We rent out four-legged inspection robots and small arms, and their joints take falls, rain and careless handling.
We need one compact servo motor with a built-in planetary reducer, to fit every joint of the fleet.

1. Torque at the output: 1.6 N m continuous and 14.25 N m peak, held for at least 1 s. Speed up to 405 rpm, both ways, without end stops.
2. Reduction of 8:1, which our motion software assumes. With the power off, staff must be able to turn the joint by hand.
3. The output face carries 500 N sideways and 125 N pushing inwards.
4. At most 65 mm in diameter, 55 mm long and 420 g.
5. The fixed link bolts to the front face with six M3 screws, evenly spaced on a 50 mm circle. Two 3 mm dowels sit opposite each other on that circle, 15° from a screw.
6. The moving link bolts to the output in the middle of that face: three M3 screws on 25 mm and three on 27 mm, alternating every 60°. Three 4 mm dowels on 20.5 mm sit 30° after the screws on 25 mm.
7. Supply is 24 V, 45 W on average and 19.5 A at peak. Commands come over CAN or RS-485. Joints are chained with our XT30 (2+2) leads.
8. The joint knows its output angle at switch-on, without moving. Backlash is at most 15 arcmin.
9. IP54. It starts at -20 °C, and the body may reach 80 °C.
10. Our workshop must be able to change the electronics with hand tools, without soldering and without opening the gears.
11. We need 2,000 a year. The maker is a precision turning and milling shop. It can pay for small plastic moulds but not for metal-casting tools, and two fitters assemble by hand.

# The design

## What the joint has to carry

At 8:1 the motor must give 14.25 / 8 = 1.78 N m at peak and 0.2 N m continuously, plus about 5% for gear loss, and turn at 405 × 8 = 3,240 rpm. The ring gear holds back 7/8 of the peak, 12.5 N m.

The 500 N acts at the output face, ahead of both output bearings, so the front one sees more than the load itself. Heat matters too: steel rings in aluminium seats must stay put from -20 to 80 °C.

## Stacking driver, motor and gears in 55 mm

| Choice | Taken | Alternative | Why it loses |
|---|---|---|---|
| Motor | Rotor outside the stator | Rotor inside | In a 65 mm body, 7 mm a side outside the air gap allows a 51 mm gap. An inner rotor needs about 9.5 mm for winding and wall, so 46 mm. Torque follows diameter squared: 19% less |
| Gears | In front of the motor | Inside the stator | A 65 mm body leaves a stator bore of about 35 mm, so module 0.35 instead of 0.5. Tooth load per mm² doubles, to save length we don't need |
| Housing screws | Threaded into a front wall | Threaded into a plain tube round the rotor | The tube grows to about 59 mm outside and adds about 30 g |
| Output angle | Second sensor geared to the rotor | Rod from the output through the rotor shaft | A 2 mm bore leaves 0.1 mm of wall behind the flat on the shaft's 3 mm tail |

The result is 57 mm across and 48.3 mm long: driver at the rear, motor in the middle, gears in front.

## Motor

The stator is 43 mm across and 15 mm long, with 24 slots. Outside it run 28 magnets, 1.2 mm thick, across a 0.3 mm gap, in a 1.2 mm steel yoke. Peak shear in the gap is 2 × 1.87 / (π × 0.043² × 0.015) = 43 kPa, which is acceptable only for seconds, as the copper warms by about 20 K in each.

The winding has 0.2 ohm between pins. I estimate 0.43 N m at the output per ampere of crest, falling to 0.39 as the teeth saturate. Continuous torque then needs 3.7 A and 1.5 × 3.7² × 0.1 = 2 W of copper loss. Peak torque needs 37 A.

The rotor runs in two 5 × 13 × 4 mm bearings inside the stator. A third, in the output flange, steadies the sun's far end. A wave spring preloads the first two with 15 N. Its collar stops the rotor after 0.15 mm when a fall lifts it, while the housing wall is 0.5 mm away.

## Teeth for exactly 8:1

Sun 12, planets 36 and ring 84 give 1 + 84/12 = 8. Sun and ring sum to 96, which divides by three, so three planets space evenly.

- **Tooth load:** 1.78 / 3 / 0.003 = 198 N a mesh. Over 6 mm at module 0.5 that is 66 N/mm², or about 200 MPa at the root with a form factor of 3.
- **Planet pins:** 396 N each. As a central load on a 7.4 mm span, that bends a 3 mm pin to 276 MPa, and the needles roll on it, so the pins are hardened.
- **Ring:** three 3 mm dowels take 12.5 / 3 / 0.0242 = 172 N each.
- **Backlash:** each mesh has 0.024 mm. At the 12 mm planet radius that is 6.9 arcmin, and 0.01 mm of needle play adds 2.9.

## Holding the output straight

A 35 × 44 × 5 mm bearing at the front and a 30 × 37 × 4 mm one behind the planets stand 13.2 mm apart. The sideways load puts 500 × 17.5 / 13.2 = 663 N on the front bearing and 163 N on the rear.

At 80 °C a 44 mm aluminium seat outgrows its ring by 44 × 11.5e-6 × 60 = 0.03 mm, so a light press would let go. The outer rings therefore slide in and are bonded. Inward thrust passes through the carrier's collar to the rear bearing and its bond: 125 N over 465 mm² is 0.27 MPa.

Flange and carrier are joined by three M3 screws. At 1.8 N m each clamps with about 3,000 N. Friction holds 3 × 3,000 × 0.15 × 0.0125 = 17 N m, more than the whole peak torque.

## Knowing the angle at switch-on

A 21-tooth pinion on the rotor drives a 24-tooth wheel. Each carries a magnet over its own chip on the driver board. The pair of angles repeats after eight rotor turns, which is one output turn. Successive rotor turns differ by 45° at the wheel, so it may be out by 22.5°. Its 0.12 mm of backlash and 0.2 mm of play on the pin make 0.32 / 4.8 = 0.067 rad, or 3.8°, so moulded nylon gears are accurate enough.

## Electronics that slide out

The stator ends in five rigid pins, three for the phases and two for a winding thermistor. Receptacles on the 45 mm board slide over them. Both supply sockets sit in pockets open to the rear, so the board leaves with them after three cover screws and three board screws.

The six transistors press on the cover through a 0.8 mm pad squeezed by a quarter. Supply and bus run from one socket to the other. No cable flexes; the only loose wires are the thermistor's two.

## Materials and processes

| Pieces | Material | Process | What it asks of the shape |
|---|---|---|---|
| Both housings, stator base | 6061-T6 | Turned, milled; housings anodised | Related seats within reach of one chucking |
| Rear cover | 6061-T6 | Milled from sheet | Flat, milled from the inside; only the countersinks come from outside |
| Output flange, planet carrier | 7075-T6 | Turned, milled | Pin holes in one set-up each |
| Ring gear | 42CrMo4 at 30 HRC | Turned, broached | Open through; no quench to warp it |
| Planets, sun shaft | 16MnCr5 | Turned, hobbed, case-hardened, ground | Run-out for the hob |
| Rotor hub | 6061-T6 | Turned, milled | Yoke seat and bore in one chucking |
| Rotor yoke | S235 | Turned from tube, zinc plated | Thin wall finished before parting |
| Spring collar, encoder pin | Stainless 303 | Turned | Parted from bar |
| Encoder gears | PA6 | Moulded | Small, straight pull |
| Driver board | FR4 | Etched, reflowed | Transistors facing the cover |
| Gasket, thermal pad | Silicone foam, filled silicone | Laser-cut, die-cut | Flat |

Bearings, needle cages, planet pins, dowels, magnets, wound stator, sockets and screws are bought.

## Order of assembly

1. Build planets, carrier and flange as one unit, and press on the output bearings in the open.
2. Slide it into the gear housing from behind, then the ring gear over its dowels.
3. Close with the motor housing and six M2.5 screws.
4. Build stator, rotor, encoder gears and board on the stator base.
5. Slide the motor in from behind, turning the output until the sun meshes. Fit six M1.6 screws, then the cover.
6. Calibrate both encoders. This is repeated after a board change.

## Check against the brief

| Need | Verdict |
|---|---|
| 1.6 N m continuous | To be tested; 3.7 A estimated |
| 14.25 N m for 1 s | To be tested; the controller allows 2 s, less when hot, and the joint needs over 8.5 A of its chain's current, see below |
| 405 rpm | To be tested; the winding makes an estimated 22.3 V of the 24 V. No end stops either way |
| 8:1 | Met: 1 + 84/12 |
| Turned by hand | To be tested; there is no brake, but a shorted winding drags |
| 500 N, 125 N | To be tested, falls included; 663 N at the front bearing |
| 65 × 55 mm, 420 g | Met: 57 × 48.3 mm, 371.5 g |
| Link patterns | Met: M3 on 50, 25 and 27 mm, dowel holes on 50 and 20.5 mm, all at the angles asked |
| 45 W average | Missed at full speed and continuous torque together: 1.6 × 42.4 = 68 W at the shaft. The controller must limit the average to 45 W, which at 1.6 N m leaves less than 45 / 1.6 = 28.1 rad/s, or 269 rpm; does any joint need more for long? |
| 19.5 A peak, CAN or RS-485, chained leads | Leads and both buses met; missed when two joints in a chain peak together, see below |
| Angle at switch-on | Met by the gear ratio, with 3.8° of play against 22.5° |
| 15 arcmin | 9.8 by design; tolerances to be tested |
| IP54, -20 to 80 °C | To be tested; the open socket at a chain's end needs a cap, which isn't in the model yet |
| Board change | Met for a CAN joint within a chain: six screws, no soldering, then calibration and the joint's share of current. Links on the board choose CAN or RS-485 and end the bus on a chain's last joint. The workshop would have to solder them, so boards must come with them fitted, in four versions; the model has only the CAN one |
| 2,000 a year | Not costed. No casting tools needed, but hobbing, broaching and hardening must be bought in, and the two fitters' time per joint worked out |

Weak spots, open wherever a change or question is named:

- 19.5 A gives 468 W. After 205 W of copper loss, peak torque is available only below about 170 rpm, and less when hot. Does any joint need it faster?
- The first socket of a chain carries every joint behind it and is rated at 30 A peak, so two joints cannot both draw 19.5 A. An overloaded socket can burn, so each controller must hold its joint's supply current to a share. New boards are to be set to 3.75 A, which keeps eight joints within 8 × 3.75 = 30 A at peak. At 45 W each they average 8 × 45 / 24 = 15 A, the socket's continuous rating, so a chain has at most eight, or fewer if the maker derates the socket for an 80 °C body. Peak torque takes over 205 / 24 = 8.5 A; for that the robot's software can raise a joint's share over the bus, as long as the chain's shares stay within 30 A together. A fuse at the chain's head must back this up. It has to pass the peaks yet blow before a socket burns, and is still to be sized. Joints that must peak together need separate leads from the robot.
- At -20 °C the flange shrinks 0.016 mm more than the front bearing's inner ring. The 0.005 mm press becomes 0.011 mm of play; the collars still take thrust. The inner rings of both output bearings must be bonded too; the model only presses them.
- There is no brake chopper. Above 43 V the bridge opens and the joint coasts. A raised arm can then fall on someone, as when the supply is cut, so in both cases the lower three transistors must short the winding, their gates kept charged until the arm has sunk. The current at full speed, the drag by hand, how fast a loaded arm sinks and whether the charge lasts that long have to be tested. The model below lacks this braking, the limits on average power and supply current, and the size of the chain's fuse; all must be in place before its release.
- Bonded bearings make the gear end a replacement unit, not a field repair.

design.py (build123d, millimetres) builds the pieces and their assembly, and ends with product, the parts list, where each made piece names the folder of its shop programs. Its other words: bodies: what moves as one, the first standing still; joins: how the copies of a body hold; joints: a tree, each at 0 in the pose drawn; flexible: thin and springy; couples: gears, screws, belts and cables; cables: drawn only; order: each copy with the way it comes from, and how far; show: about six seconds of the product at work; stands: false if it is held, hung or bolted down; mounted: what a wall, door or bench holds; planet: wheels on a carrier; part_of: the larger machine; in_place: wound, tied or threaded where it sits; yearly: how many are made in a year; spec: the ratings, loads, sizes and flows of such a product; drives: what moves each axis; tools: tool points with their payload. Part 1 of 2:

FILE: design.py
"""Joint module: outer-rotor motor, 8:1 planetary stage and servo driver in one cylinder."""

from math import acos, cos, degrees, pi, radians, sin, tan

from build123d import *


# ---- Ratings at the output: N m, rpm and N
rated_torque, peak_torque, top_rpm, radial_load, axial_load = 1.6, 14.25, 405, 500, 125
volts, supply_amps = 24, 19.5  # the supply, and its peak

# ---- Outside
body_d = 57
gear_housing_l, motor_housing_l = 17.5, 27.7
seam_gap = 0.1  # the housings close on the spigot's end, so the seam stays open
base_flange_t = 1.3
cover_d, cover_t = 56, 1
flange_d, flange_proud = 34, 0.8
front_opening_d = 35
rim_chamfer, lead_in, edge_break = 0.4, 0.3, 0.15
pilot_play, spigot_play, glue_gap, slide = 0.05, 0.02, 0.02, 0.01  # plays; the spigots, H6/h5, keep the rotor's bearings in line with the pilot bearing
thin_ring_press, bearing_press, hub_press, pin_press = 0.005, 0.01, 0.01, 0.02  # interferences of smooth seats
yoke_press, knurl_press = 0.08, 0.1  # interferences of knurled seats

# ---- Front face: 6 x M3 and 2 x 3 H7 on a circle of 50 take the fixed link
mount_circle, mount_angle, mount_count = 50, 30, 6
mount_dowel_d, mount_dowel_angle = 3, 15
m3_depth, m3_drilled = 5, 6
dowel_depth, dowel_drilled = 3.5, 4
rim_circle, rim_count = 51, 6
notch_w, notch_depth, notch_corner = 5.5, 4, 0.8

# ---- Output face: 6 x M3 on circles of 25 and 27 and 3 x 4 H7 on 20.5 take the moving link
carrier_angle = 18
output_threads = ((25, 30), (27, 90))  # circle, angle from a flange screw
output_dowel_d, output_dowel_circle = 4, 20.5
flange_screw_circle, flange_cbore_d, flange_cbore_depth = 25, 5.8, 3.1
recess_d, recess_depth = 12.6, 0.4

# ---- Screws: thread, pitch, tap drill, clearance hole
M1_6, M2, M2_5, M3 = (1.6, 0.35, 1.25, 1.8), (2, 0.4, 1.6, 2.2), (2.5, 0.45, 2.05, 2.7), (3, 0.5, 2.5, 3.2)
rim_screw_l, flange_screw_l, base_screw_l, cover_screw_l, board_screw_l = 16, 12, 4, 5, 4
rim_screw_head, flange_screw_head = (4.5, 2), (5.5, 2.5)  # ISO 4762: diameter and key
pan_head_d, pan_head_h, cross_l, cross_w, cross_depth = 3.5, 0.8, 1.9, 0.5, 0.7  # JCIS 10-70 M2, type 3, and its PH0 recess
lock_washer_d, lock_washer_t, lock_washer_gap, washer_play = 4.4, 0.6, 0.2, 0.1
base_head_d, cover_head_d, head_sunk = 2.4, 3, 0.1  # countersunk JCIS 10-70 M1.6 and M2, type 1
base_countersink_d, cover_countersink_d = base_head_d + 2 * head_sunk, cover_head_d + 2 * head_sunk

# ---- Ball bearings: bore, outside, width, outside of the inner ring
front_bearing = (35, 44, 5, 37.5)  # 6707-2RS
rear_bearing = (30, 37, 4, 32.2)  # 6706-ZZ
rotor_bearing = (5, 13, 4, 7.6)  # 695-ZZ
pilot_bearing = (4, 9, 4, 5.6)  # 684-2RS
front_seat_d, rear_seat_d = front_bearing[1] + glue_gap, rear_bearing[1] + glue_gap  # fit G6: the outer rings slide in and are bonded
rotor_seat_d = rotor_bearing[1] - bearing_press  # fit M6
pilot_seat_d = pilot_bearing[1] + glue_gap  # fit F6: the bore is open to the front, so the outer ring is bonded
flange_seat_d, carrier_seat_d = front_bearing[0] + thin_ring_press, rear_bearing[0] + thin_ring_press  # fit j5, light because aluminium grows more than the rings
shaft_d, journal_d, pilot_journal_d = rotor_bearing[0], rotor_bearing[0] - slide, pilot_bearing[0] - slide  # fit g5: the rotor slides in
shoulder_t, shoulder_h, collar_t = 0.8, 1, 0.5  # lips and collars that bearings stop on
end_gap = 0.1  # the rear bearing is bonded where it comes to rest, so far off its lip; that leaves the output no end float
seal_relief = 0.2

# ---- Planetary stage: 1 + 84 / 12 = 8
module, pressure_angle = 0.5, 20
sun_teeth, planet_teeth, planet_count = 12, 36, 3
ring_teeth = sun_teeth + 2 * planet_teeth
ratio = 1 + ring_teeth / sun_teeth
sun_shift = 0.4  # planets and ring take it negative
thinning = 0.012  # off each tooth: 6.9 arcmin at the output, 9.8 with the needles' play, and 5 left for tolerance
sun_w, planet_w, ring_w = 7, 6, 6.5
orbit_r = module * (sun_teeth + planet_teeth) / 2
planet_angle = 180 / planet_count  # from a flange screw
sun_d = module * (sun_teeth + 2 + 2 * sun_shift)
planet_d = module * (planet_teeth + 2 - 2 * sun_shift)
ring_d, ring_bore = 46.5, 40.9
key_d, key_l, key_r, key_angle, key_count, groove_play = 3, 6, 24.2, 45, 3, 0.04  # dowels in the housing, which the ring slides over
pin_d, pin_l, cage_d, cage_l = 3, 13.8, 5, 6.8  # needle cage K3x5x7, which is sold 0.2 under its nominal length, on a pin within h5
planet_bore = cage_d + slide  # fit G6, the needles' running clearance
pin_reach, pin_hole_depth, pin_hole_drilled = 2.1, 2.3, 2.8  # in the flange
washer_d, washer_t, planet_float, tip_room = 7, 0.2, 0.2, 0.4
planet_room_d, planet_room_h = planet_d + 2 * tip_room, cage_l + 2 * washer_t + planet_float
carrier_bore, post_bore, post_thread_depth = 12.5, 18, 9
spigot_d, sump_d, sump_depth = 55, 43.5, 1

# ---- Motor: 24 slots, 28 poles
stator_d, stator_bore, stack_h, slots = 43, 27, 15, 24
slot_root_d, tooth_w, shoe_t, slot_mouth = 30.6, 1.8, 0.8, 1.4
coil_r, coil_l, coil_w, end_turn = 15.5, 4.8, 3.8, 1.5
stator_key_d, stator_key_r, stator_key_angle, key_play, link_r, link_w = 3, 13.8, 180, 0.1, 19.4, 1.6
turns, winding_ohms, peak_amps = 14, 0.2, 37  # turns a tooth, ohms from pin to pin, and the crest of the phase current at peak torque
poles, air_gap, magnet_t, magnet_w, yoke_t = 28, 0.3, 1.2, 4.2, 1.2
yoke_bore = stator_d + 2 * (air_gap + magnet_t)
rotor_d = yoke_bore + 2 * yoke_t
hub_web_t, hub_lip_t, hub_rim_bore, hub_boss_d, hub_nose_d = 1.4, 0.8, 44, 11, 7
comb_h, magnet_play = 2, 0.05  # teeth on the hub's rim space the magnets
spokes, spoke_w, window_radii, window_corner = 6, 4, (8, 19.5), 2.2
knurl_l = 4  # straight knurl below the sun, which cuts its splines in the hub
clip_t, clip_groove_d, clip_groove_w = 0.6, 4.8, 0.7  # DIN 471 for a shaft of 5
clip_d, clip_offset, clip_eye, clip_eye_d, clip_hole_d, clip_gap = 6.5, 0.25, (3.5, 1.2), 2.2, 1, 0.6
wave_spring, wave_spring_free = (5.9, 7.5, 1.7), 2.8  # as fitted, it preloads the rotor's bearings with 15 N
spring_seat_d, spring_seat_t, stop_d, rotor_lift = 7.8, 0.5, 5.8, 0.15  # the spring's collar meets the bearing when a knock lifts the rotor so far
bearing_entry_d = 13.2
tail_d, tail_flat = 3, 1.1
centre_d = 2.2  # centre hole in the shaft's end
motor_bore, motor_room_d, motor_bore_l = 49, 54, 7.5

# ---- Stator base and rear cover
rear_circle, rear_count = 52.2, 6  # in line with the mounting threads, 1.5 d from the rim and 0.8 from the motor's bore
rear_thread_depth, rear_drilled = 3.5, 4.6
relief_w = 6.5
relief_r, relief_corner = 24.9, 1.8
deck_t, seat_d, trough_d, trough_depth = 1.1, 30.4, 41.8, 1.1  # the winding's end turns lie in the trough
well_d, bay_r, bay_w, boss_sweep = 36, 20, 6, 30
cover_pilot_d, cover_pilot_h, land_w = 45.2, 1.1, 4.6
foam_t, seal_gap = 0.8, 0.55  # the gasket and the sockets' tapes are squeezed by 31%
gasket_bore, gasket_d, rebate_d = 45.3, 48.3, 48.4  # the gasket lies in a rebate of the base
boss_r, board_screw_angles = 20.5, (30, 150, 270)
cover_screw_angles = (90, 204, 330)  # uneven, so that the cover goes on only with its pad under the MOSFETs
moat_r, moat_w, moat_depth = 9.5, 3.5, 9  # lightens the stator's seat

# ---- Sockets: right-angle XT30PW (2+2), sunk in the board's edge and caught between base and housing
socket_angles = (60, 120)
socket_w, socket_h, socket_l, socket_r, window_play = 15.4, 5.2, 9, 18.3, 0.1
power_pins, bus_pins, power_pin_d, bus_pin_d = (-5, 0), (3.7, 5.7), 2, 0.7  # across the socket
power_mouth, bus_mouth, mouth_depth, mouth_key, pin_setback = (9, 4), (4, 3), 7, 1.2, 1.5
power_leg_d, leg_back, leg_bend, leg_tail, leg_way_w = 1.5, 4.1, 0.8, 0.5, 13  # the legs are cropped under the board
lug_l, lug_w, lug_back, lug_slot_w = 2, 0.7, 3.1, 2.5  # anchor lugs, behind the socket's face
tape_r, tape_w = 20.6, 2.5

# ---- Motor plug: five rigid pins on the stator, which the board's receptacles slide on
plug_r, plug_w, plug_play = 16.8, 2.9, 0.1
phase_angles, phase_pin_d, phase_receptacle = (240, 255, 300), 1.5, (2.4, 2.8)  # a receptacle's body and flange
sensor_spread, sensor_pin_d, sensor_receptacle = 4, 0.6, (1.3, 1.6)  # degrees to each side of the thermistor
receptacle_l, receptacle_flange_t, solder_play, solder_well = 3.6, 0.3, 0.1, 0.4
ntc_r, ntc_angle, ntc_d, ntc_l, ntc_rise, ntc_wire_d = 19, 277.5, 1.1, 3, 2, 0.3  # in a slot of the stator

# ---- Encoder gears: the wheel makes 7 turns to the rotor's 8, which is one turn of the output
encoder_module, pinion_teeth, wheel_teeth, encoder_thinning = 0.4, 21, 24, 0.06
wheel_r, wheel_angle = encoder_module * (pinion_teeth + wheel_teeth) / 2, 90
pinion_h, wheel_w, wheel_h, wheel_hub_d = 4.3, 2.7, 5.3, 5.2
wheel_room_d, wheel_room_h, wheel_hub_room_d, wheel_float = 11, 3.1, 6, 0.15  # the float is each way
axle_d, axle_play, axle_head_d, axle_head_t, axle_foot_d, axle_foot_l = 2.6, 0.2, 3.2, 0.5, 2, 3.5
head_room_d, head_room_h = 3.6, 1
pinion_magnet, wheel_magnet = (5, 1.5), (4, 1)  # the wheel's is smaller, to spare the rotor's chip its stray field
sensor_gap, pocket_play, magnet_to_shaft, wheel_fillet = 0.7, 0.1, 0.2, 0.3

# ---- Driver board
board_d, board_t, board_play = 45, 1, 0.4
scallop_w, board_corner, cutout_r, leg_play = 9, 1, 17, 0.2
chip_w, chip_h, fet_w, fet_h = 3, 0.9, 3.3, 1
bridge_pitch, fet_pitch, fet_y = 8.6, 4.2, -10.5
fet_places = [(leg * bridge_pitch + side * fet_pitch / 2, fet_y) for leg in (-1, 0, 1) for side in (-1, 1)]
pad_l, pad_w, pad_t, pad_corner, pad_squeeze, pad_play = 26, 4.5, 0.8, 1, 0.2, 0.5  # it lies in a recess of the cover
can_d, can_h, can_foot_w, can_foot_h = 6.3, 7.7, 6.6, 2  # the bulk capacitor
ceramic_l, ceramic_w, ceramic_pitch, ceramics_at = 3.2, 2.5, 3.3, (0.3, -7.1)  # the bridge's 1210 capacitors: two for each phase and a third in the middle
ceramic_room_h, ceramic_play, ceramic_corner = 3, 0.6, 1.5  # they are 2.5 high, and stand under a recess of the base
can_at, can_room_d, can_room_h = (9, -0.7), 7.4, 8.5  # it stands in a pocket of the stator's seat

# ---- Levels above the floor: the body
base_z = cover_t
housing_z = base_z + base_flange_t
seam_z = housing_z + motor_housing_l
face_z = seam_z + gear_housing_l

# ---- Levels: the gear train from the front face down
front_bearing_z = face_z - shoulder_t - seal_relief - front_bearing[2]
flange_z = front_bearing_z - shoulder_t
pilot_bearing_z = flange_z + shoulder_h
planet_z = flange_z - (planet_room_h + cage_l) / 2
ring_z = planet_z + (cage_l - ring_w) / 2
sun_z = planet_z + (cage_l - sun_w) / 2
carrier_z = flange_z - planet_room_h - collar_t - rear_bearing[2]
lip_z = carrier_z - end_gap
partition_z = lip_z - shoulder_t

# ---- Levels: driver and motor from the cover up
socket_z = base_z + seal_gap
roof_z = socket_z + socket_h + seal_gap
board_z = socket_z + (socket_h - power_leg_d) / 2 - board_t
pad_z = board_z - fet_h - pad_t + pad_squeeze
encoder_z = board_z + board_t + chip_h + sensor_gap
ceiling_z, stack_z, web_z = 6.1, 9, 26
coil_z, comb_z = stack_z - end_turn, stack_z + stack_h
hub_z = comb_z - comb_h
upper_bearing_z, lower_bearing_z = 21.5, 12.9
clip_z = lower_bearing_z - wave_spring[2] - spring_seat_t - clip_t
shaft_z = encoder_z + pinion_magnet[1] + magnet_to_shaft
axle_z = encoder_z + wheel_magnet[1] + head_room_h - axle_head_t - wheel_float

UPRIGHT, OUTWARD = (Align.CENTER, Align.CENTER, Align.MIN), (Align.MIN, Align.CENTER)


def polar(r, angle):
    return r * cos(radians(angle)), r * sin(radians(angle))


def spaced(count, first=0):
    return [first + 360 * k / count for k in range(count)]


def above(foot, corners):
    """Corners (diameter, level, chamfer) of a turned piece, measured from its own foot."""
    return [(d, round(z - foot, 3), *cut) for d, z, *cut in corners]


def half_section(corners):
    """The sketch that a turned piece is revolved from."""
    with BuildSketch(Plane.XZ) as sketch:
        Polygon(*[(d / 2, z) for d, z, *_ in corners], align=None)
        for d, z, *cut in corners:
            if cut:
                chamfer(sketch.vertices().sort_by_distance((d / 2, z))[0], cut[0])
    return sketch.sketch


def circles(builder, d):
    return builder.edges().filter_by(GeomType.CIRCLE).filter_by(lambda edge: abs(2 * edge.radius - d) < 1e-6)


def gear_outline(m, teeth, shift, thin, root_d=None, tip_d=None):
    """Involute teeth, the first centred on +X."""
    alpha = radians(pressure_angle)
    base_r = m * teeth / 2 * cos(alpha)
    root_r = (root_d or m * (teeth - 2.5 + 2 * shift)) / 2
    tip_r = (tip_d or m * (teeth + 2 + 2 * shift)) / 2
    foot_r = max(base_r, root_r)
    involute = lambda a: tan(a) - a
    half = lambda r: degrees((pi / 2 + 2 * shift * tan(alpha) - thin / m) / teeth + involute(alpha) - involute(acos(base_r / r)))
    flank = [(r, half(r)) for r in (foot_r + (tip_r - foot_r) * part for part in (0, 0.1, 0.35, 0.65, 1))]
    foot, tip, step = flank[0][1], flank[-1][1], 360 / teeth
    with BuildSketch() as sketch:
        with BuildLine():
            for a in spaced(teeth):
                for side in (-1, 1):
                    Spline(*[polar(r, a + side * h) for r, h in flank])
                    if foot_r > root_r:
                        Line(polar(root_r, a + side * foot), polar(foot_r, a + side * foot))
                CenterArc((0, 0), tip_r, a - tip, 2 * tip)
                CenterArc((0, 0), root_r, a + foot, step - 2 * foot)
        make_face()
    return sketch.sketch


def meshing(teeth, mate_teeth, mate_turn, way):
    """How far a gear is turned to mesh with its mate, from which it lies in the direction way."""
    return way + 180 + (180 + (way - mate_turn) * mate_teeth) / teeth


def notched_face():
    """The front face, with its round-ended notches."""
    with BuildSketch() as sketch:
        Circle(body_d / 2)
        with PolarLocations((rim_circle + notch_w) / 2, rim_count):
            SlotCenterToCenter(notch_w, notch_w, mode=Mode.SUBTRACT)
        fillet([side.vertices().sort_by_distance((0, 0))[-1] for side in sketch.edges().filter_by(GeomType.LINE)], notch_corner)
    return sketch.sketch


def between(angles, margin):
    """The arcs from each of these angles to the next, a margin short at both ends."""
    angles = sorted(angles)
    return [(a + margin, b - margin) for a, b in zip(angles, [*angles[1:], angles[0] + 360])]


def curved_slots(r, width, arcs):
    with BuildSketch() as sketch:
        for start, end in arcs:
            SlotArc(Edge.make_circle(r, start_angle=start, end_angle=end), width)
    return sketch.sketch


def socket_windows(from_r, width):
    with BuildSketch() as sketch:
        for a in socket_angles:
            with PolarLocations(from_r, 1, a):
                Rectangle(body_d / 2, width, align=OUTWARD)
    return sketch.sketch


push_stop_r = socket_r - window_play
pull_stop_r = socket_r + socket_l - lug_back + lug_l / 2 + window_play


def socket_rooms():
    """The rear wall takes the push of a plug and the lugs' slots its pull; the side walls squeeze the sealing tape."""
    with BuildSketch() as sketch:
        add(socket_windows(tape_r, socket_w + 2 * window_play))
        for a in socket_angles:
            with PolarLocations(push_stop_r, 1, a):
                RectangleRounded(pull_stop_r - lug_slot_w / 2 - push_stop_r, socket_w + 2 * seal_gap, lug_slot_w / 2, align=OUTWARD)
            with PolarLocations(tape_r, 1, a):
                Rectangle(pull_stop_r - lug_slot_w / 2 - tape_r, socket_w + 2 * seal_gap, align=OUTWARD)
            with PolarLocations(pull_stop_r - lug_slot_w / 2, 1, a):
                SlotCenterToCenter(socket_w + 2 * lug_w, lug_slot_w, 90)
    return sketch.sketch


def tapped_holes(screw, depth, drilled, places, mouth=0.0):
    """Blind threads, drawn at their major diameter, with the tap drill's hole below them."""
    d, _, drill, _ = screw
    point = drill / 2 * tan(radians(20))
    with BuildPart() as hole:
        revolve(half_section([(0, 0), (d + 2 * mouth, 0), *([(d, -mouth)] if mouth else []), (d, -depth), (drill, -depth), (drill, -drilled), (0, -drilled - point)]), Axis.Z)
    return [place * hole.part for place in places]


# ======================================================================== housings
gear_housing_section = above(seam_z, [
    (body_d, seam_z + seam_gap, edge_break), (body_d, face_z, rim_chamfer),
    (front_opening_d, face_z, edge_break), (front_opening_d, face_z - shoulder_t),
    (front_bearing[1] - 2 * shoulder_h, face_z - shoulder_t), (front_bearing[1] - 2 * shoulder_h, front_bearing_z + front_bearing[2]),
    (front_seat_d, front_bearing_z + front_bearing[2]), (front_seat_d, ring_z + ring_w, lead_in),
    (ring_d, ring_z + ring_w), (ring_d, ring_z, lead_in),
    (spigot_d, ring_z), (spigot_d, seam_z + seam_gap, lead_in)])


def make_gear_housing():
    with BuildPart() as housing:
        revolve(half_section(gear_housing_section), Axis.Z)
        # Notches and holes of the rim screws
        with BuildSketch(Plane.XY.offset(gear_housing_l)):
            Circle(body_d / 2 + 1)
            add(notched_face(), mode=Mode.SUBTRACT)
        extrude(amount=-notch_depth, mode=Mode.SUBTRACT)
        with Locations((0, 0, gear_housing_l)):
            with PolarLocations(rim_circle / 2, rim_count):
                Hole(M2_5[3] / 2)
            # Dowel holes and threads for the fixed link
            with PolarLocations(mount_circle / 2, 2, mount_dowel_angle):
                CounterSinkHole(mount_dowel_d / 2, mount_dowel_d / 2 + edge_break, dowel_drilled, 90)
        places = [Pos(*polar(mount_circle / 2, a), gear_housing_l) for a in spaced(mount_count, mount_angle)]
        add(tapped_holes(M3, m3_depth, m3_drilled, places, edge_break), mode=Mode.SUBTRACT)
        # Seats of the dowels that key the ring gear
        with BuildSketch(Plane.XY.offset(ring_z - seam_z)):
            with PolarLocations(key_r, key_count, key_angle):
                Circle((key_d - pin_press) / 2)
        extrude(amount=ring_w, mode=Mode.SUBTRACT)
        with Locations(*[Pos(*polar(key_r, a), ring_z - seam_z) for a in spaced(key_count, key_angle)]):
            Cone(key_d / 2 + lead_in, 0, key_d / 2 + lead_in, align=UPRIGHT, mode=Mode.SUBTRACT)
    return housing.part


motor_housing_section = above(housing_z, [
    (body_d, housing_z, edge_break), (body_d, seam_z, edge_break),
    (spigot_d - spigot_play, seam_z), (spigot_d - spigot_play, ring_z, lead_in),
    (sump_d, ring_z, edge_break), (sump_d, ring_z - sump_depth),
    (rear_seat_d, ring_z - sump_depth, lead_in), (rear_seat_d, lip_z),
    (rear_bearing[1] - 2 * shoulder_h, lip_z), (rear_bearing[1] - 2 * shoulder_h, partition_z),
    (motor_room_d, partition_z), (motor_room_d, housing_z + motor_bore_l),
    (motor_bore, housing_z + motor_bore_l), (motor_bore, housing_z, lead_in)])


def make_motor_housing():
    with BuildPart() as housing:
        revolve(half_section(motor_housing_section), Axis.Z)
        # Threads of the rim screws, through the partition
        with Locations((0, 0, ring_z - housing_z)):
            with PolarLocations(rim_circle / 2, rim_count):
                Hole(M2_5[0] / 2, ring_z - partition_z)
        # Threads of the base screws
        places = [Pos(*polar(rear_circle / 2, a)) * Rot(X=180) for a in spaced(rear_count, mount_angle)]
        add(tapped_holes(M1_6, rear_thread_depth, rear_drilled, places), mode=Mode.SUBTRACT)
        # Windows of the sockets
        extrude(socket_rooms(), roof_z - housing_z, mode=Mode.SUBTRACT)
    return housing.part


deck_z, tower_z = ceiling_z + deck_t, upper_bearing_z + rotor_bearing[2]
rim_z = deck_z + trough_depth
stator_base_section = above(base_z, [
    (body_d, base_z, edge_break), (body_d, housing_z, edge_break),
    (motor_bore - spigot_play, housing_z), (motor_bore - spigot_play, rim_z, lead_in),
    (seat_d, rim_z), (seat_d, stack_z),
    (stator_bore - 2 * glue_gap, stack_z), (stator_bore - 2 * glue_gap, tower_z, rim_chamfer),
    (rotor_seat_d, tower_z, lead_in), (rotor_seat_d, upper_bearing_z),
    (rotor_bearing[1] - 2 * shoulder_h, upper_bearing_z), (rotor_bearing[1] - 2 * shoulder_h, lower_bearing_z + rotor_bearing[2]),
    (rotor_seat_d, lower_bearing_z + rotor_bearing[2]), (rotor_seat_d, lower_bearing_z),
    (bearing_entry_d, lower_bearing_z - lead_in), (bearing_entry_d, ceiling_z, lead_in),
    (well_d, ceiling_z), (well_d, base_z + cover_pilot_h),
    (cover_pilot_d, base_z + cover_pilot_h), (cover_pilot_d, base_z + seal_gap, edge_break),
    (rebate_d, base_z + seal_gap), (rebate_d, base_z)])
wheel_at = polar(wheel_r, wheel_angle)
wheel_room_z, wheel_seat_z = encoder_z + wheel_room_h, encoder_z + wheel_h + wheel_float
can_room_z, ceramic_room_z = board_z + board_t + can_room_h, board_z + board_t + ceramic_room_h
board_screw_places = [polar(boss_r, a) for a in board_screw_angles]
cover_screw_places = [polar(boss_r, a) for a in cover_screw_angles]
bay_arcs = between(board_screw_angles + cover_screw_angles, boss_sweep / 2)
board_boss_arcs = [(a - boss_sweep / 2, a + boss_sweep / 2) for a in board_screw_angles]
plug_arc = (phase_angles[0], phase_angles[-1])


def ceramics_recess():
    x, y = ceramics_at
    with BuildSketch() as sketch:
        with Locations((x, y - ceramic_pitch / 2)):
            RectangleRounded(2 * bridge_pitch + ceramic_l + 2 * ceramic_play, ceramic_pitch + ceramic_w + 2 * ceramic_play, ceramic_corner)
        with Locations((x, y)):
            RectangleRounded(ceramic_l + 2 * ceramic_play, plug_r + y, ceramic_corner, align=(Align.CENTER, Align.MAX))
    return sketch.sketch


def make_stator_base():
    with BuildPart() as base:
        revolve(half_section(stator_base_section), Axis.Z)
        # Trough of the end turns, and way for the motor plug
        with BuildSketch(Plane.XY.offset(deck_z - base_z)):
            Circle(trough_d / 2)
            Circle(seat_d / 2, mode=Mode.SUBTRACT)
        extrude(amount=trough_depth, mode=Mode.SUBTRACT)
        extrude(curved_slots(plug_r, plug_w + plug_play, [plug_arc]), deck_z - base_z, mode=Mode.SUBTRACT)
        # The driver's room: six bays leave six bosses, three of them cut back to carry the board
        extrude(curved_slots(bay_r, bay_w, bay_arcs), ceiling_z - base_z, mode=Mode.SUBTRACT)
        extrude(curved_slots(bay_r, bay_w, board_boss_arcs), board_z + board_t - base_z, mode=Mode.SUBTRACT)
        extrude(socket_windows(well_d / 2 - bay_w, leg_way_w), ceiling_z - base_z, mode=Mode.SUBTRACT)
        extrude(socket_rooms(), roof_z - base_z, mode=Mode.SUBTRACT)
        with Locations(*board_screw_places, *cover_screw_places):
            Hole(M2[0] / 2)
        with Locations(Plane.XY.rotated((180, 0, 0))):
            with PolarLocations(rear_circle / 2, rear_count, mount_angle):
                CounterSinkHole(M1_6[3] / 2, base_countersink_d / 2, base_flange_t, 90)
        # Room and pin hole of the encoder wheel, and rooms of the capacitors
        for d, top in ((wheel_room_d, wheel_room_z), (wheel_hub_room_d, wheel_seat_z), (axle_foot_d, tower_z - moat_depth)):
            with Locations(wheel_at):
                Cylinder(d / 2, top - base_z, align=UPRIGHT, mode=Mode.SUBTRACT)
        with Locations(can_at):
            Cylinder(can_room_d / 2, can_room_z - base_z, align=UPRIGHT, mode=Mode.SUBTRACT)
        extrude(ceramics_recess(), ceramic_room_z - base_z, mode=Mode.SUBTRACT)
        # Lightening groove and keyway in the stator's seat
        with BuildSketch(Plane.XY.offset(tower_z - base_z)):
            Circle(moat_r + moat_w / 2)
            Circle(moat_r - moat_w / 2, mode=Mode.SUBTRACT)
        extrude(amount=-moat_depth, mode=Mode.SUBTRACT)
        with BuildSketch(Plane.XY.offset(stack_z - base_z)):
            with Locations(polar(stator_key_r, stator_key_angle)):
                Circle(stator_key_d / 2)
        extrude(amount=tower_z - stack_z, mode=Mode.SUBTRACT)
    return base.part


def cover_outline():
    """The reliefs lay the base screws open."""
    with BuildSketch() as sketch:
        Circle(cover_d / 2)
        with PolarLocations(relief_r, rear_count, mount_angle):
            RectangleRounded(relief_w, relief_w, relief_corner, align=OUTWARD, mode=Mode.SUBTRACT)
        fillet([side.vertices().sort_by_distance((0, 0))[-1] for side in sketch.edges().filter_by(GeomType.LINE).sort_by(SortBy.LENGTH)[:2 * rear_count]], notch_corner)
    return sketch.sketch


def cover_lands():
    with BuildSketch() as sketch:
        for a in cover_screw_angles:
            with PolarLocations(boss_r + land_w / 2, 1, a):
                SlotCenterToCenter(land_w, land_w)
        Circle((cover_pilot_d - pilot_play) / 2, mode=Mode.INTERSECT)
    return sketch.sketch


def make_rear_cover():
    with BuildPart() as cover:
        extrude(cover_outline(), cover_t, dir=(0, 0, 1))
        # Three lands centre it in the base and take the screws
        extrude(cover_lands(), cover_t + cover_pilot_h, dir=(0, 0, 1))
        with Locations(*[Pos(*place) * Rot(X=180) for place in cover_screw_places]):
            CounterSinkHole(M2[3] / 2, cover_countersink_d / 2, None, 90)
        # Recess of the thermal pad
        with BuildSketch(Plane.XY.offset(pad_z)):
            with Locations((0, fet_y)):
                RectangleRounded(pad_l + 2 * pad_play, pad_w + 2 * pad_play, pad_corner + pad_play)
        extrude(amount=cover_t - pad_z, mode=Mode.SUBTRACT)
    return cover.part


def make_cover_gasket():
    with BuildPart() as gasket:
        Cylinder(gasket_d / 2, foam_t, align=UPRIGHT)
        Hole(gasket_bore / 2)
    return gasket.part


# ======================================================================== planetary stage
flange_h = face_z + flange_proud - flange_z
flange_seat_h = shoulder_t + front_bearing[2] - seal_relief
output_flange_section = [
    (front_bearing[3], 0), (front_bearing[3], shoulder_t),
    (flange_seat_d, shoulder_t), (flange_seat_d, flange_seat_h, lead_in),
    (flange_d, flange_seat_h), (flange_d, flange_h, rim_chamfer),
    (recess_d, flange_h), (recess_d - 2 * recess_depth, flange_h - recess_depth),
    (pilot_seat_d, flange_h - recess_depth, edge_break), (pilot_seat_d, shoulder_h),
    (pilot_bearing[1] - shoulder_h, shoulder_h), (pilot_bearing[1] - shoulder_h, 0)]


def make_output_flange():
    with BuildPart() as flange:
        revolve(half_section(output_flange_section), Axis.Z)
        with Locations((0, 0, flange_h)):
            with PolarLocations(flange_screw_circle / 2, planet_count):
                CounterBoreHole(M3[3] / 2, flange_cbore_d / 2, flange_cbore_depth)
            # Dowel holes and threads for the moving link
            with PolarLocations(output_dowel_circle / 2, planet_count, planet_angle):
                CounterSinkHole(output_dowel_d / 2, output_dowel_d / 2 + edge_break, dowel_drilled, 90)
        places = [Pos(*polar(circle / 2, a), flange_h) for circle, first in output_threads for a in spaced(planet_count, first)]
        add(tapped_holes(M3, m3_depth, m3_drilled, places, edge_break), mode=Mode.SUBTRACT)
        # Seats of the planet pins
        with Locations(*[Pos(*polar(orbit_r, a)) * Rot(X=180) for a in spaced(planet_count, planet_angle)]):
            CounterSinkHole(pin_d / 2, pin_d / 2 + lead_in, pin_hole_drilled, 90)
    return flange.part


carrier_h, carrier_plate_t = flange_z - carrier_z, rear_bearing[2] + collar_t
planet_carrier_section = [
    (carrier_seat_d, 0, lead_in), (carrier_seat_d, rear_bearing[2]),
    (rear_bearing[3], rear_bearing[2]), (rear_bearing[3], carrier_h, edge_break),
    (post_bore, carrier_h), (post_bore, carrier_plate_t),
    (carrier_bore, carrier_plate_t), (carrier_bore, 0, rim_chamfer)]


def make_planet_carrier():
    with BuildPart() as carrier:
        revolve(half_section(planet_carrier_section), Axis.Z)
        # The planets' rooms leave three posts
        with BuildSketch(Plane.XY.offset(carrier_plate_t)):
            with PolarLocations(orbit_r, planet_count, planet_angle):
                Circle(planet_room_d / 2)
        extrude(amount=planet_room_h, mode=Mode.SUBTRACT)
        with Locations((0, 0, carrier_plate_t)):
            with PolarLocations(orbit_r, planet_count, planet_angle):
                CounterSinkHole((pin_d - pin_press) / 2, pin_d / 2 + edge_break, None, 90)
        with Locations((0, 0, carrier_h)):
            with PolarLocations(flange_screw_circle / 2, planet_count):
                CounterBoreHole(M3[2] / 2, M3[0] / 2, post_thread_depth)
    return carrier.part


ring_gear_section = [(ring_d - glue_gap, 0, edge_break), (ring_d - glue_gap, ring_w, lead_in), (ring_bore, ring_w, lead_in), (ring_bore, 0)]


def ring_gaps():
    return gear_outline(module, ring_teeth, -sun_shift, -thinning, ring_bore - 0.1, module * (ring_teeth + 2.5 - 2 * sun_shift))


def make_ring_gear():
    with BuildPart() as ring:
        revolve(half_section(ring_gear_section), Axis.Z)
        extrude(ring_gaps(), ring_w, dir=(0, 0, 1), mode=Mode.SUBTRACT)
        with PolarLocations(key_r, key_count, key_angle):
            Hole((key_d + groove_play) / 2)
    return ring.part


planet_hub_h = (cage_l - planet_w) / 2


def make_planet():
    with BuildPart() as planet:
        with BuildSketch(Plane.XY.offset(planet_hub_h)):
            add(gear_outline(module, planet_teeth, -sun_shift, thinning))
        extrude(amount=planet_w)
        Cylinder(washer_d / 2, cage_l, align=UPRIGHT)
        Hole(planet_bore / 2)
        chamfer(circles(planet, planet_bore), edge_break)
    return planet.part


# ======================================================================== rotor
shaft_top_z, knurl_z = pilot_bearing_z + pilot_bearing[2], sun_z - knurl_l
sun_shaft_section = above(shaft_z, [
    (0, shaft_z), (tail_d, shaft_z, lead_in), (tail_d, encoder_z + pinion_h), (journal_d, encoder_z + pinion_h, lead_in),
    (journal_d, clip_z), (clip_groove_d, clip_z), (clip_groove_d, clip_z + clip_groove_w), (journal_d, clip_z + clip_groove_w),
    (journal_d, tower_z), (shaft_d + hub_press, tower_z + lead_in), (shaft_d + hub_press, knurl_z),
    (shaft_d + knurl_press, knurl_z), (shaft_d + knurl_press, sun_z),
    (sun_d, sun_z), (sun_d, sun_z + sun_w, lead_in),
    (pilot_journal_d, sun_z + sun_w), (pilot_journal_d, shaft_top_z, lead_in),
    (centre_d, shaft_top_z), (0, shaft_top_z - centre_d / 2 / tan(radians(30)))])


def make_sun_shaft():
    # A ground land centres the hub and a knurl above it drives; the tail is knurled too, for the nylon pinion. Both are drawn smooth
    with BuildPart() as shaft:
        revolve(half_section(sun_shaft_section), Axis.Z)
        with BuildSketch(Plane.XY.offset(sun_z - shaft_z)):
            Circle(sun_d)
            add(gear_outline(module, sun_teeth, sun_shift, thinning), mode=Mode.SUBTRACT)
        extrude(amount=sun_w, mode=Mode.SUBTRACT)
        # Flat for the encoder pinion
        with Locations((tail_flat, 0, 0)):
            Box(tail_d, tail_d, encoder_z + pinion_h - shaft_z, align=(Align.MIN, Align.CENTER, Align.MIN), mode=Mode.SUBTRACT)
    return shaft.part


web_top_z = web_z + hub_web_t
rotor_hub_section = above(hub_z, [
    (yoke_bore - pilot_play, hub_z, lead_in), (yoke_bore - pilot_play, comb_z),
    (yoke_bore + yoke_press, comb_z + lead_in), (yoke_bore + yoke_press, web_top_z - hub_lip_t),
    (rotor_d, web_top_z - hub_lip_t), (rotor_d, web_top_z, lead_in),
    (hub_boss_d, web_top_z), (hub_boss_d, sun_z, rim_chamfer),
    (shaft_d, sun_z, lead_in), (shaft_d, tower_z),
    (hub_nose_d, tower_z), (hub_nose_d, web_z),
    (hub_rim_bore, web_z), (hub_rim_bore, hub_z)])


def hub_windows():
    with BuildSketch() as sketch:
        Circle(window_radii[1])
        Circle(window_radii[0], mode=Mode.SUBTRACT)
        with PolarLocations(0, spokes, 180 / spokes):
            Rectangle(rotor_d, spoke_w, align=OUTWARD, mode=Mode.SUBTRACT)
        fillet([v for v in sketch.vertices() if abs(v.Y) > 1e-4], window_corner)
    return sketch.sketch


def make_rotor_hub():
    # The yoke's seat is knurled; the knurl is drawn smooth
    with BuildPart() as hub:
        revolve(half_section(rotor_hub_section), Axis.Z)
        extrude(hub_windows(), web_top_z - hub_z, mode=Mode.SUBTRACT)
        # A pocket for the end of each magnet
        with BuildSketch():
            with PolarLocations(hub_rim_bore / 2, poles):
                Rectangle(yoke_bore - hub_rim_bore + 1, magnet_w + magnet_play)
        extrude(amount=comb_h, mode=Mode.SUBTRACT)
    return hub.part


yoke_h = web_top_z - hub_lip_t - stack_z
rotor_yoke_section = [(rotor_d, 0, edge_break), (rotor_d, yoke_h, edge_break), (yoke_bore, yoke_h, lead_in), (yoke_bore, 0, edge_break)]


def make_rotor_yoke():
    with BuildPart() as yoke:
        revolve(half_section(rotor_yoke_section), Axis.Z)
    return yoke.part


def make_rotor_magnet():
    with BuildPart() as magnet:
        with BuildSketch():
            Circle(yoke_bore / 2 - glue_gap)
            Circle(yoke_bore / 2 - magnet_t, mode=Mode.SUBTRACT)
            Rectangle(yoke_bore, magnet_w, align=OUTWARD, mode=Mode.INTERSECT)
        extrude(amount=stack_h)
    return magnet.part


spring_collar_h = spring_seat_t + wave_spring[2] - rotor_lift
spring_collar_section = [(spring_seat_d, 0), (spring_seat_d, spring_seat_t), (stop_d, spring_seat_t), (stop_d, spring_collar_h),
                         (shaft_d + 2 * slide, spring_collar_h), (shaft_d + 2 * slide, 0)]


def make_spring_collar():
    with BuildPart() as collar:
        revolve(half_section(spring_collar_section), Axis.Z)
    return collar.part


# ======================================================================== wound stator
def make_stator_core():
    with BuildPart() as core:
        with BuildSketch():
            Circle(stator_d / 2)
            Circle(stator_d / 2 - shoe_t, mode=Mode.SUBTRACT)
            with PolarLocations(stator_d / 2, slots, 180 / slots):
                Rectangle(4 * shoe_t, slot_mouth, mode=Mode.SUBTRACT)
            with PolarLocations(0, slots):
                Rectangle((stator_d - shoe_t) / 2, tooth_w, align=OUTWARD)
            Circle(slot_root_d / 2)
            Circle(stator_bore / 2, mode=Mode.SUBTRACT)
            with Locations(polar(stator_key_r, stator_key_angle)):
                Circle((stator_key_d - key_play) / 2)
        extrude(amount=stack_h)
    return core.part


def make_stator_winding():
    with BuildPart() as coil:
        with BuildSketch(Plane.YZ.offset(coil_r)):
            with Locations((0, stack_h / 2)):
                RectangleRounded(coil_w, stack_h + 2 * end_turn, end_turn)
                Rectangle(tooth_w, stack_h, mode=Mode.SUBTRACT)
        extrude(amount=coil_l)
    with BuildPart() as winding:
        with PolarLocations(0, slots):
            add(coil.part)
        # The links between the coils, joined in delta
        with BuildSketch(Plane.XY.offset(-end_turn)):
            Circle(link_r + link_w / 2)
            Circle(link_r - link_w / 2, mode=Mode.SUBTRACT)
        extrude(amount=end_turn / 2)
    return winding.part


sensor_angles = (ntc_angle - sensor_spread, ntc_angle + sensor_spread)
phase_places, sensor_places = ([polar(plug_r, a) for a in angles] for angles in (phase_angles, sensor_angles))


def make_motor_plug():
    with BuildPart() as plug:
        extrude(curved_slots(plug_r, plug_w, [plug_arc]), coil_z - ceiling_z, dir=(0, 0, 1))
        chamfer(plug.edges().group_by(Axis.Z)[0], lead_in)
        for d, places in ((phase_pin_d, phase_places), (sensor_pin_d, sensor_places)):
            with Locations(*places):
                Hole(d / 2)
        # The thermistor's wires are soldered in a well, clear of the coils
        with BuildSketch(Plane.XY.offset(coil_z - ceiling_z)):
            add(curved_slots(plug_r, 2 * sensor_pin_d, [sensor_angles]))
        extrude(amount=-solder_well, mode=Mode.SUBTRACT)
    return plug.part


def make_plug_pin(d, length):
    with BuildPart() as pin:
        Cylinder(d / 2, length, align=UPRIGHT)
        chamfer(circles(pin, d).sort_by(Axis.Z)[0], d / 3)
    return pin.part


def make_thermistor():
    with BuildPart() as bead:
        Cylinder(ntc_d / 2, ntc_l, align=UPRIGHT)
        fillet(bead.edges().filter_by(GeomType.CIRCLE), ntc_d / 3)
    return bead.part


# ======================================================================== encoders
def make_encoder_pinion():
    with BuildPart() as pinion:
        extrude(gear_outline(encoder_module, pinion_teeth, 0, encoder_thinning), pinion_h, dir=(0, 0, 1))
        Cylinder((pinion_magnet[0] + pocket_play) / 2, pinion_magnet[1], align=UPRIGHT, mode=Mode.SUBTRACT)
        with BuildSketch():
            Circle((tail_d - knurl_press) / 2)
            with Locations((tail_flat, 0)):
                Rectangle(tail_d, tail_d, align=OUTWARD, mode=Mode.SUBTRACT)
        extrude(amount=pinion_h, mode=Mode.SUBTRACT)
    return pinion.part


def make_encoder_wheel():
    with BuildPart() as wheel:
        extrude(gear_outline(encoder_module, wheel_teeth, 0, encoder_thinning), wheel_w, dir=(0, 0, 1))
        Cylinder(wheel_hub_d / 2, wheel_h, align=UPRIGHT)
        fillet(circles(wheel, wheel_hub_d).sort_by(Axis.Z)[0], wheel_fillet)
        Cylinder((wheel_magnet[0] + pocket_play) / 2, wheel_magnet[1], align=UPRIGHT, mode=Mode.SUBTRACT)
        Cylinder(head_room_d / 2, wheel_magnet[1] + head_room_h, align=UPRIGHT, mode=Mode.SUBTRACT)
        Hole(axle_d / 2)
    return wheel.part


encoder_pin_section = above(axle_z, [
    (0, axle_z), (axle_head_d, axle_z), (axle_head_d, axle_z + axle_head_t),
    (axle_d - axle_play, axle_z + axle_head_t), (axle_d - axle_play, wheel_seat_z),
    (axle_foot_d + pin_press, wheel_seat_z), (axle_foot_d + pin_press, wheel_seat_z + axle_foot_l, lead_in), (0, wheel_seat_z + axle_foot_l)])


def make_encoder_pin():
    with BuildPart() as pin:
        revolve(half_section(encoder_pin_section), Axis.Z)
    return pin.part


# ======================================================================== driver
socket_legs = ((power_pin_d, power_leg_d, power_pins), (bus_pin_d, bus_pin_d, bus_pins))


def board_outline():
    with BuildSketch() as sketch:
        Circle(board_d / 2)
        add(socket_windows(cutout_r, socket_w + 2 * board_play), mode=Mode.SUBTRACT)
        # The base's bosses for the cover screws pass the board
        for a in cover_screw_angles:
            with PolarLocations(well_d / 2 - board_play, 1, a):
                Rectangle(board_d, scallop_w, align=OUTWARD, mode=Mode.SUBTRACT)
        fillet([v for v in sketch.vertices() if abs(v.Y) > 1e-4], board_corner)
    return sketch.sketch


def make_driver_board():
    with BuildPart() as board:
        extrude(board_outline(), board_t, dir=(0, 0, 1))
        for d, places in ((M2[3], board_screw_places), (phase_receptacle[0] + solder_play, phase_places), (sensor_receptacle[0] + solder_play, sensor_places)):
            with Locations(*places):
                Hole(d / 2)
        for _, d, pins in socket_legs:
            with Locations(*[at(0, socket_r, a) * Pos(-leg_back, y) for a in socket_angles for y in pins]):
                Hole((d + leg_play) / 2)
    return board.part


def make_socket():
    with BuildPart() as socket:
        with BuildSketch():
            Rectangle(socket_l, socket_w, align=OUTWARD)
        extrude(amount=socket_h)
        chamfer(socket.edges().filter_by(Axis.Z).group_by(Axis.X)[0], rim_chamfer)
        with Locations((socket_l - lug_back, 0)):
            Box(lug_l, socket_w + 2 * lug_w, socket_h, align=UPRIGHT)
        # Keyed mouths: the minus side is bevelled
        with BuildSketch(Plane.YZ.offset(socket_l)) as mouths:
            with Locations((sum(power_pins) / 2, socket_h / 2)):
                Rectangle(*power_mouth)
            chamfer(mouths.vertices().group_by(Axis.X)[0], mouth_key)
            with Locations((sum(bus_pins) / 2, socket_h / 2)):
                Rectangle(*bus_mouth)
        extrude(amount=-mouth_depth, mode=Mode.SUBTRACT)
        for d, leg_d, pins in socket_legs:
            with BuildSketch(Plane.YZ):
                with Locations(*[(y, socket_h / 2) for y in pins]):
                    Circle(d / 2)
            extrude(amount=socket_l - pin_setback)
            # Each leg leaves the back and turns down through the board
            for y in pins:
                with BuildLine() as leg:
                    FilletPolyline((0, y, socket_h / 2), (-leg_back, y, socket_h / 2), (-leg_back, y, board_z - leg_tail - socket_z), radius=leg_bend)
                with BuildSketch(Plane.YZ):
                    with Locations((y, socket_h / 2)):
                        Circle(leg_d / 2)
                sweep(path=leg.line)
    return socket.part


def make_socket_tape():
    """A flat tape, wrapped round the socket's top and sides; its ends stand on the cover's gasket, which seals the underside."""
    with BuildPart() as tape:
        with BuildSketch(Plane.YZ):
            with Locations((0, socket_h / 2)):
                RectangleRounded(socket_w + 2 * foam_t, socket_h + 2 * foam_t, foam_t)
                Rectangle(socket_w, socket_h, mode=Mode.SUBTRACT)
            split(bisect_by=Plane.ZX)
        extrude(amount=tape_w)
    return tape.part


def make_receptacle(bore, d, flange_d):
    """Its flange lies under the board, and its funnel faces the stator."""
    with BuildPart() as receptacle:
        revolve(half_section([(flange_d, 0), (flange_d, receptacle_flange_t), (d, receptacle_flange_t), (d, receptacle_l),
                              (bore, receptacle_l, (d - bore) / 3), (bore, 0)]), Axis.Z)
    return receptacle.part


def make_chip(width, height):
    with BuildPart() as chip:
        Box(width, width, height, align=UPRIGHT)
    return chip.part


def make_bulk_capacitor():
    with BuildPart() as can:
        Cylinder(can_d / 2, can_h, align=UPRIGHT)
        fillet(circles(can, can_d).sort_by(Axis.Z)[-1], lead_in)
        Box(can_foot_w, can_foot_w, can_foot_h, align=UPRIGHT)
    return can.part


def make_thermal_pad():
    with BuildPart() as pad:
        with BuildSketch():
            RectangleRounded(pad_l, pad_w, pad_corner)
        extrude(amount=pad_t)
    return pad.part


# ======================================================================== standard parts
def make_inner_ring(bearing):
    bore, _, width, land = bearing
    with BuildPart() as ring:
        revolve(half_section([(bore, 0, edge_break), (land, 0), (land, width), (bore, width, edge_break)]), Axis.Z)
    return ring.part


def make_outer_ring(bearing):
    """With its seals, which lie back from the faces."""
    _, d, width, land = bearing
    lip, race = land + 0.2, d - 0.3 * (d - land)
    with BuildPart() as ring:
        revolve(half_section([(race, 0), (d, 0, edge_break), (d, width, edge_break), (race, width), (race, width - seal_relief),
                              (lip, width - seal_relief), (lip, seal_relief), (race, seal_relief)]), Axis.Z)
    return ring.part


def make_cap_screw(d, length, head_d, key):
    with BuildPart() as screw:
        revolve(half_section([(0, -length), (d, -length, d / 10), (d, 0), (head_d, 0), (head_d, d, d / 12), (0, d)]), Axis.Z)
        with BuildSketch(Plane.XY.offset(d)):
            RegularPolygon(key / 2, 6, major_radius=False)
        extrude(amount=-0.55 * d, mode=Mode.SUBTRACT)
    return screw.part


def make_cross_screw(d, length, head):
    """A small screw under the given head, with a PH0 recess in proportion to its thread."""
    top, size = head[-1][1], d / M2[0]
    with BuildPart() as screw:
        revolve(half_section([(0, -length), (d, -length, d / 10), *head, (0, top)]), Axis.Z)
        with BuildSketch(Plane.XY.offset(top)):
            Rectangle(size * cross_l, size * cross_w)
            Rectangle(size * cross_w, size * cross_l)
        extrude(amount=-size * cross_depth, mode=Mode.SUBTRACT)
    return screw.part


def make_countersunk_screw(d, length, head_d):
    return make_cross_screw(d, length, [(d, (d - head_d) / 2), (head_d, 0)])


def make_pin(d, length):
    with BuildPart() as pin:
        Cylinder(d / 2, length, align=UPRIGHT)
        chamfer(pin.edges().filter_by(GeomType.CIRCLE), min(d, length) / 10)
    return pin.part


def make_sleeve(bore, d, length):
    with BuildPart() as sleeve:
        Cylinder(d / 2, length, align=UPRIGHT)
        Hole(bore / 2)
    return sleeve.part


def make_lock_washer():
    with BuildPart() as washer:
        with BuildSketch():
            Circle(lock_washer_d / 2)
            Circle((M2_5[0] + washer_play) / 2, mode=Mode.SUBTRACT)
            Rectangle(lock_washer_d, lock_washer_gap, align=(Align.MAX, Align.CENTER), mode=Mode.SUBTRACT)
        extrude(amount=lock_washer_t)
    return washer.part


def make_circlip():
    with BuildPart() as clip:
        with BuildSketch():
            with Locations((-clip_offset, 0)):
                Circle(clip_d / 2)
            with Locations(*[(clip_eye[0], side * clip_eye[1]) for side in (-1, 1)]):
                Circle(clip_eye_d / 2)
                Circle(clip_hole_d / 2, mode=Mode.SUBTRACT)
            Circle(clip_groove_d / 2, mode=Mode.SUBTRACT)
            Rectangle(clip_d, clip_gap, align=OUTWARD, mode=Mode.SUBTRACT)
        extrude(amount=clip_t)
    return clip.part


def at(z, r=0, angle=0):
    """On level z, r from the axis, turned to face outward."""
    return Location((*polar(r, angle), z), angle)


# ---- How each gear is turned, so that all teeth mesh
planet_ways = spaced(planet_count, carrier_angle + planet_angle)
planet_turns = [way * (1 - ring_teeth / planet_teeth) for way in planet_ways]
rotor_turn = meshing(sun_teeth, planet_teeth, planet_turns[0], planet_ways[0] + 180) % (360 / sun_teeth)
wheel_turn = meshing(wheel_teeth, pinion_teeth, rotor_turn, wheel_angle)

if __name__ == "__main__":
    head_down = Rot(X=180)

    planet, magnet, socket, tape = make_planet(), make_rotor_magnet(), make_socket(), make_socket_tape()
    rotor_inner, rotor_outer = make_inner_ring(rotor_bearing), make_outer_ring(rotor_bearing)

    planet_pin, ring_dowel = make_pin(pin_d, pin_l), make_pin(key_d, key_l)
    cage, washer = make_sleeve(pin_d, cage_d, cage_l), make_sleeve(pin_d + washer_play, washer_d, washer_t)
    fet, sensor = make_chip(fet_w, fet_h), make_chip(chip_w, chip_h)
    rim_screw, flange_screw = make_cap_screw(M2_5[0], rim_screw_l, *rim_screw_head), make_cap_screw(M3[0], flange_screw_l, *flange_screw_head)
    lock_washer, receptacle_z = make_lock_washer(), board_z - receptacle_flange_t
    phase_pin, sensor_pin = make_plug_pin(phase_pin_d, coil_z - receptacle_z), make_plug_pin(sensor_pin_d, coil_z - solder_well - receptacle_z)
    phase_contact, sensor_contact = make_receptacle(phase_pin_d, *phase_receptacle), make_receptacle(sensor_pin_d, *sensor_receptacle)
    base_screw, cover_screw = make_countersunk_screw(M1_6[0], base_screw_l, base_head_d), make_countersunk_screw(M2[0], cover_screw_l, cover_head_d)
    board_screw = make_cross_screw(M2[0], board_screw_l, [(M2[0], 0), (pan_head_d, 0), (pan_head_d, pan_head_h, lead_in)])

    assembly = Compound(children=[
        at(seam_z) * make_gear_housing(),  # Gear housing-1
        at(housing_z) * make_motor_housing(),  # Motor housing-1
        at(base_z) * make_stator_base(),  # Stator base-1
        at(0) * make_rear_cover(),  # Rear cover-1
        at(cover_t) * make_cover_gasket(),  # Cover gasket-1
        *[at(face_z - notch_depth, rim_circle / 2, a) * lock_washer for a in spaced(rim_count)],  # Lock washer
        *[at(face_z - notch_depth + lock_washer_t, rim_circle / 2, a) * rim_screw for a in spaced(rim_count)],  # Rim screw
        *[at(base_z + head_sunk, rear_circle / 2, a) * head_down * base_screw for a in spaced(rear_count, mount_angle)],  # Base screw
        *[at(head_sunk, boss_r, a) * head_down * cover_screw for a in cover_screw_angles],  # Cover screw
        at(ring_z) * make_ring_gear(),  # Ring gear-1
        *[at(ring_z + ring_w - key_l, key_r, a) * ring_dowel for a in spaced(key_count, key_angle)],  # Ring dowel
        at(flange_z, angle=carrier_angle) * make_output_flange(),  # Output flange-1
        at(carrier_z, angle=carrier_angle) * make_planet_carrier(),  # Planet carrier-1
        *[at(flange_z + flange_h - flange_cbore_depth, flange_screw_circle / 2, a) * flange_screw for a in spaced(planet_count, carrier_angle)],  # Flange screw
        *[at(flange_z + pin_reach - pin_l, orbit_r, a) * planet_pin for a in planet_ways],  # Planet pin
        *[Location((*polar(orbit_r, a), planet_z), turn) * planet for a, turn in zip(planet_ways, planet_turns)],  # Planet
        *[at(planet_z, orbit_r, a) * cage for a in planet_ways],  # Needle cage
        *[at(z, orbit_r, a) * washer for z in (flange_z - planet_room_h, flange_z - washer_t) for a in planet_ways],  # Thrust washer
        at(front_bearing_z) * make_inner_ring(front_bearing),  # Front bearing inner-1
        at(front_bearing_z) * make_outer_ring(front_bearing),  # Front bearing outer-1
        at(carrier_z) * make_inner_ring(rear_bearing),  # Rear bearing inner-1
        at(carrier_z) * make_outer_ring(rear_bearing),  # Rear bearing outer-1
        at(pilot_bearing_z) * make_inner_ring(pilot_bearing),  # Pilot bearing inner-1
        at(pilot_bearing_z) * make_outer_ring(pilot_bearing),  # Pilot bearing outer-1
        *[at(z) * rotor_inner for z in (upper_bearing_z, lower_bearing_z)],  # Rotor bearing inner
        *[at(z) * rotor_outer for z in (upper_bearing_z, lower_bearing_z)],  # Rotor bearing outer
        at(shaft_z, angle=rotor_turn) * make_sun_shaft(),  # Sun shaft-1
        at(hub_z, angle=rotor_turn) * make_rotor_hub(),  # Rotor hub-1
        at(stack_z) * make_rotor_yoke(),  # Rotor yoke-1
        *[at(stack_z, angle=a) * magnet for a in spaced(poles, rotor_turn)],  # Rotor magnet
        at(lower_bearing_z - wave_spring[2]) * make_sleeve(*wave_spring),  # Wave spring-1
        at(clip_z + clip_t) * make_spring_collar(),  # Spring collar-1
        at(clip_z) * make_circlip(),  # Circlip-1
        at(stack_z) * make_stator_core(),  # Stator core-1
        at(stack_z) * make_stator_winding(),  # Stator winding-1
        at(stack_z + ntc_rise, ntc_r, ntc_angle) * make_thermistor(),  # Thermistor-1
        at(ceiling_z) * make_motor_plug(),  # Motor plug-1
        *[at(receptacle_z, plug_r, a) * phase_pin for a in phase_angles],  # Phase pin
        *[at(receptacle_z, plug_r, a) * sensor_pin for a in sensor_angles],  # Sensor pin
        at(encoder_z, angle=rotor_turn) * make_encoder_pinion(),  # Encoder pinion-1
        Location((*wheel_at, encoder_z), wheel_turn) * make_encoder_wheel(),  # Encoder wheel-1
        at(axle_z, wheel_r, wheel_angle) * make_encoder_pin(),  # Encoder pin-1
        at(encoder_z) * make_pin(*pinion_magnet),  # Pinion magnet-1
        at(encoder_z, wheel_r, wheel_angle) * make_pin(*wheel_magnet),  # Wheel magnet-1
        at(board_z) * make_driver_board(),  # Driver board-1
        *[at(board_z + board_t, r, wheel_angle) * sensor for r in (0, wheel_r)],  # Encoder chip
        *[Location((x, y, board_z - fet_h)) * fet for x, y in fet_places],  # MOSFET
        Location((*can_at, board_z + board_t)) * make_bulk_capacitor(),  # Bulk capacitor-1
        *[at(receptacle_z, plug_r, a) * phase_contact for a in phase_angles],  # Phase receptacle
        *[at(receptacle_z, plug_r, a) * sensor_contact for a in sensor_angles],  # Sensor receptacle
        *[at(socket_z, socket_r, a) * socket for a in socket_angles],  # Socket
        *[at(socket_z, tape_r, a) * tape for a in socket_angles],  # Socket tape
        *[at(board_z, boss_r, a) * head_down * board_screw for a in board_screw_angles],  # Board screw
        Location((0, fet_y, pad_z)) * make_thermal_pad(),  # Thermal pad-1
    ])


def copies(name, count):
    return [f"{name}-{k + 1}" for k in range(count)]


def made(folder, material, finish, **more):
    return {"folder": folder, "material": material, "finish": finish, **more}


def put(names, way, travel=30):
    return {"put": [names] if isinstance(names, str) else names, "from": way, "travel": travel}


def hinge(name, on, moves, place=(0, 0)):
    return {"name": name, "type": "hinge", "on": on, "moves": moves, "at": [*place, planet_z], "axis": [0, 0, 1]}


def small_screw(thread, head, length, thread_from):
    return {"bought": f"JCIS 10-70 M{thread[0]}x{length} {head}, with threadlocking patch", "material": "stainless steel 304", "finish": "stainless steel",
            "threads": [{"male": True, "d": thread[0], "pitch": thread[1], "from": [0, 0, -thread_from], "to": [0, 0, -length]}]}


def sensor_wire(side, pin):
    """From the thermistor down its slot to a pin of the motor plug."""
    lean = ntc_angle + side * degrees(ntc_wire_d / 2 / ntc_r)
    return {"d": ntc_wire_d, "finish": "white rubber", "through": [
        ["housing", [*polar(ntc_r, lean), stack_z + ntc_rise], REAR], ["housing", [*polar((ntc_r + plug_r) / 2, lean), stack_z], [*polar(-0.5, ntc_angle), -1]],
        ["housing", [*pin, coil_z - solder_well], [*polar(side, ntc_angle + 90), -1]]]}


FRONT, REAR = [0, 0, 1], [0, 0, -1]
planets = range(1, planet_count + 1)
plug_pins = copies("Phase pin", len(phase_angles)) + copies("Sensor pin", len(sensor_angles))
receptacles = copies("Phase receptacle", len(phase_angles)) + copies("Sensor receptacle", len(sensor_angles))
wound_stator = f"wound stator 4315 with 5-pin plug, 24 slots, delta, {turns} turns of 2 x 0.4 a tooth, class H, {winding_ohms} ohm, {volts} V, {peak_amps} A peak"
front_6707, rear_6706 = "ball bearing 6707-2RS C3 35x44x5", "ball bearing 6706-ZZ C3 30x37x4"
rotor_695, pilot_684 = "ball bearing 695-ZZ 5x13x4", "ball bearing 684-2RS 4x9x4"
sealing_screw = "countersunk screw, sealing coat under the head"

product = {
    "name": "Planetary servo joint module",
    "yearly": 2000,
    "pieces": {
        "Gear housing": made("gear_housing", "aluminium 6061-T6", "black anodised"),
        "Motor housing": made("motor_housing", "aluminium 6061-T6", "black anodised"),
        "Stator base": made("stator_base", "aluminium 6061-T6", "aluminium"),
        "Rear cover": made("rear_cover", "aluminium 6061-T6", "aluminium"),
        "Output flange": made("output_flange", "aluminium 7075-T6", "aluminium"),
        "Planet carrier": made("planet_carrier", "aluminium 7075-T6", "aluminium"),
        "Ring gear": made("ring_gear", "alloy steel 42CrMo4", "steel"),  # cut as sold, at 30 HRC, so no quench warps it; its flanks see 490 MPa at peak torque
        "Planet": made("planet", "case-hardening steel 16MnCr5", "steel"),
        "Sun shaft": made("sun_shaft", "case-hardening steel 16MnCr5", "steel"),
        "Rotor hub": made("rotor_hub", "aluminium 6061-T6", "aluminium"),
        "Rotor yoke": made("rotor_yoke", "mild steel S235", "zinc steel"),
        "Spring collar": made("spring_collar", "stainless steel 303", "stainless steel"),
        "Encoder pinion": made("encoder_pinion", "PA6", "white plastic"),
        "Encoder wheel": made("encoder_wheel", "PA6", "white plastic"),
        "Encoder pin": made("encoder_pin", "stainless steel 303", "stainless steel"),
        "Driver board": made("driver_board", "FR4", "green plastic"),
        "Thermal pad": made("thermal_pad", "silicone", "#7fa6c9 rubber"),  # soft ceramic-filled gap pad
        "Cover gasket": made("cover_gasket", "foam", "black rubber"),  # closed-cell silicone foam with an adhesive back
        "Socket tape": {"bought": f"closed-cell silicone foam sealing tape {tape_w} x {foam_t}, self-adhesive", "material": "foam", "finish": "black rubber"},
        "Stator core": {"bought": wound_stator, "material": "steel", "finish": "#4d5a52 paint", "grams": 51},
        "Stator winding": {"bought": wound_stator, "material": "copper", "finish": "copper", "grams": 27},
        "Motor plug": {"bought": wound_stator, "material": "PBT-GF30", "finish": "black plastic"},
        **dict.fromkeys(("Phase pin", "Sensor pin"), {"bought": wound_stator, "material": "brass C360", "finish": "gold"}),
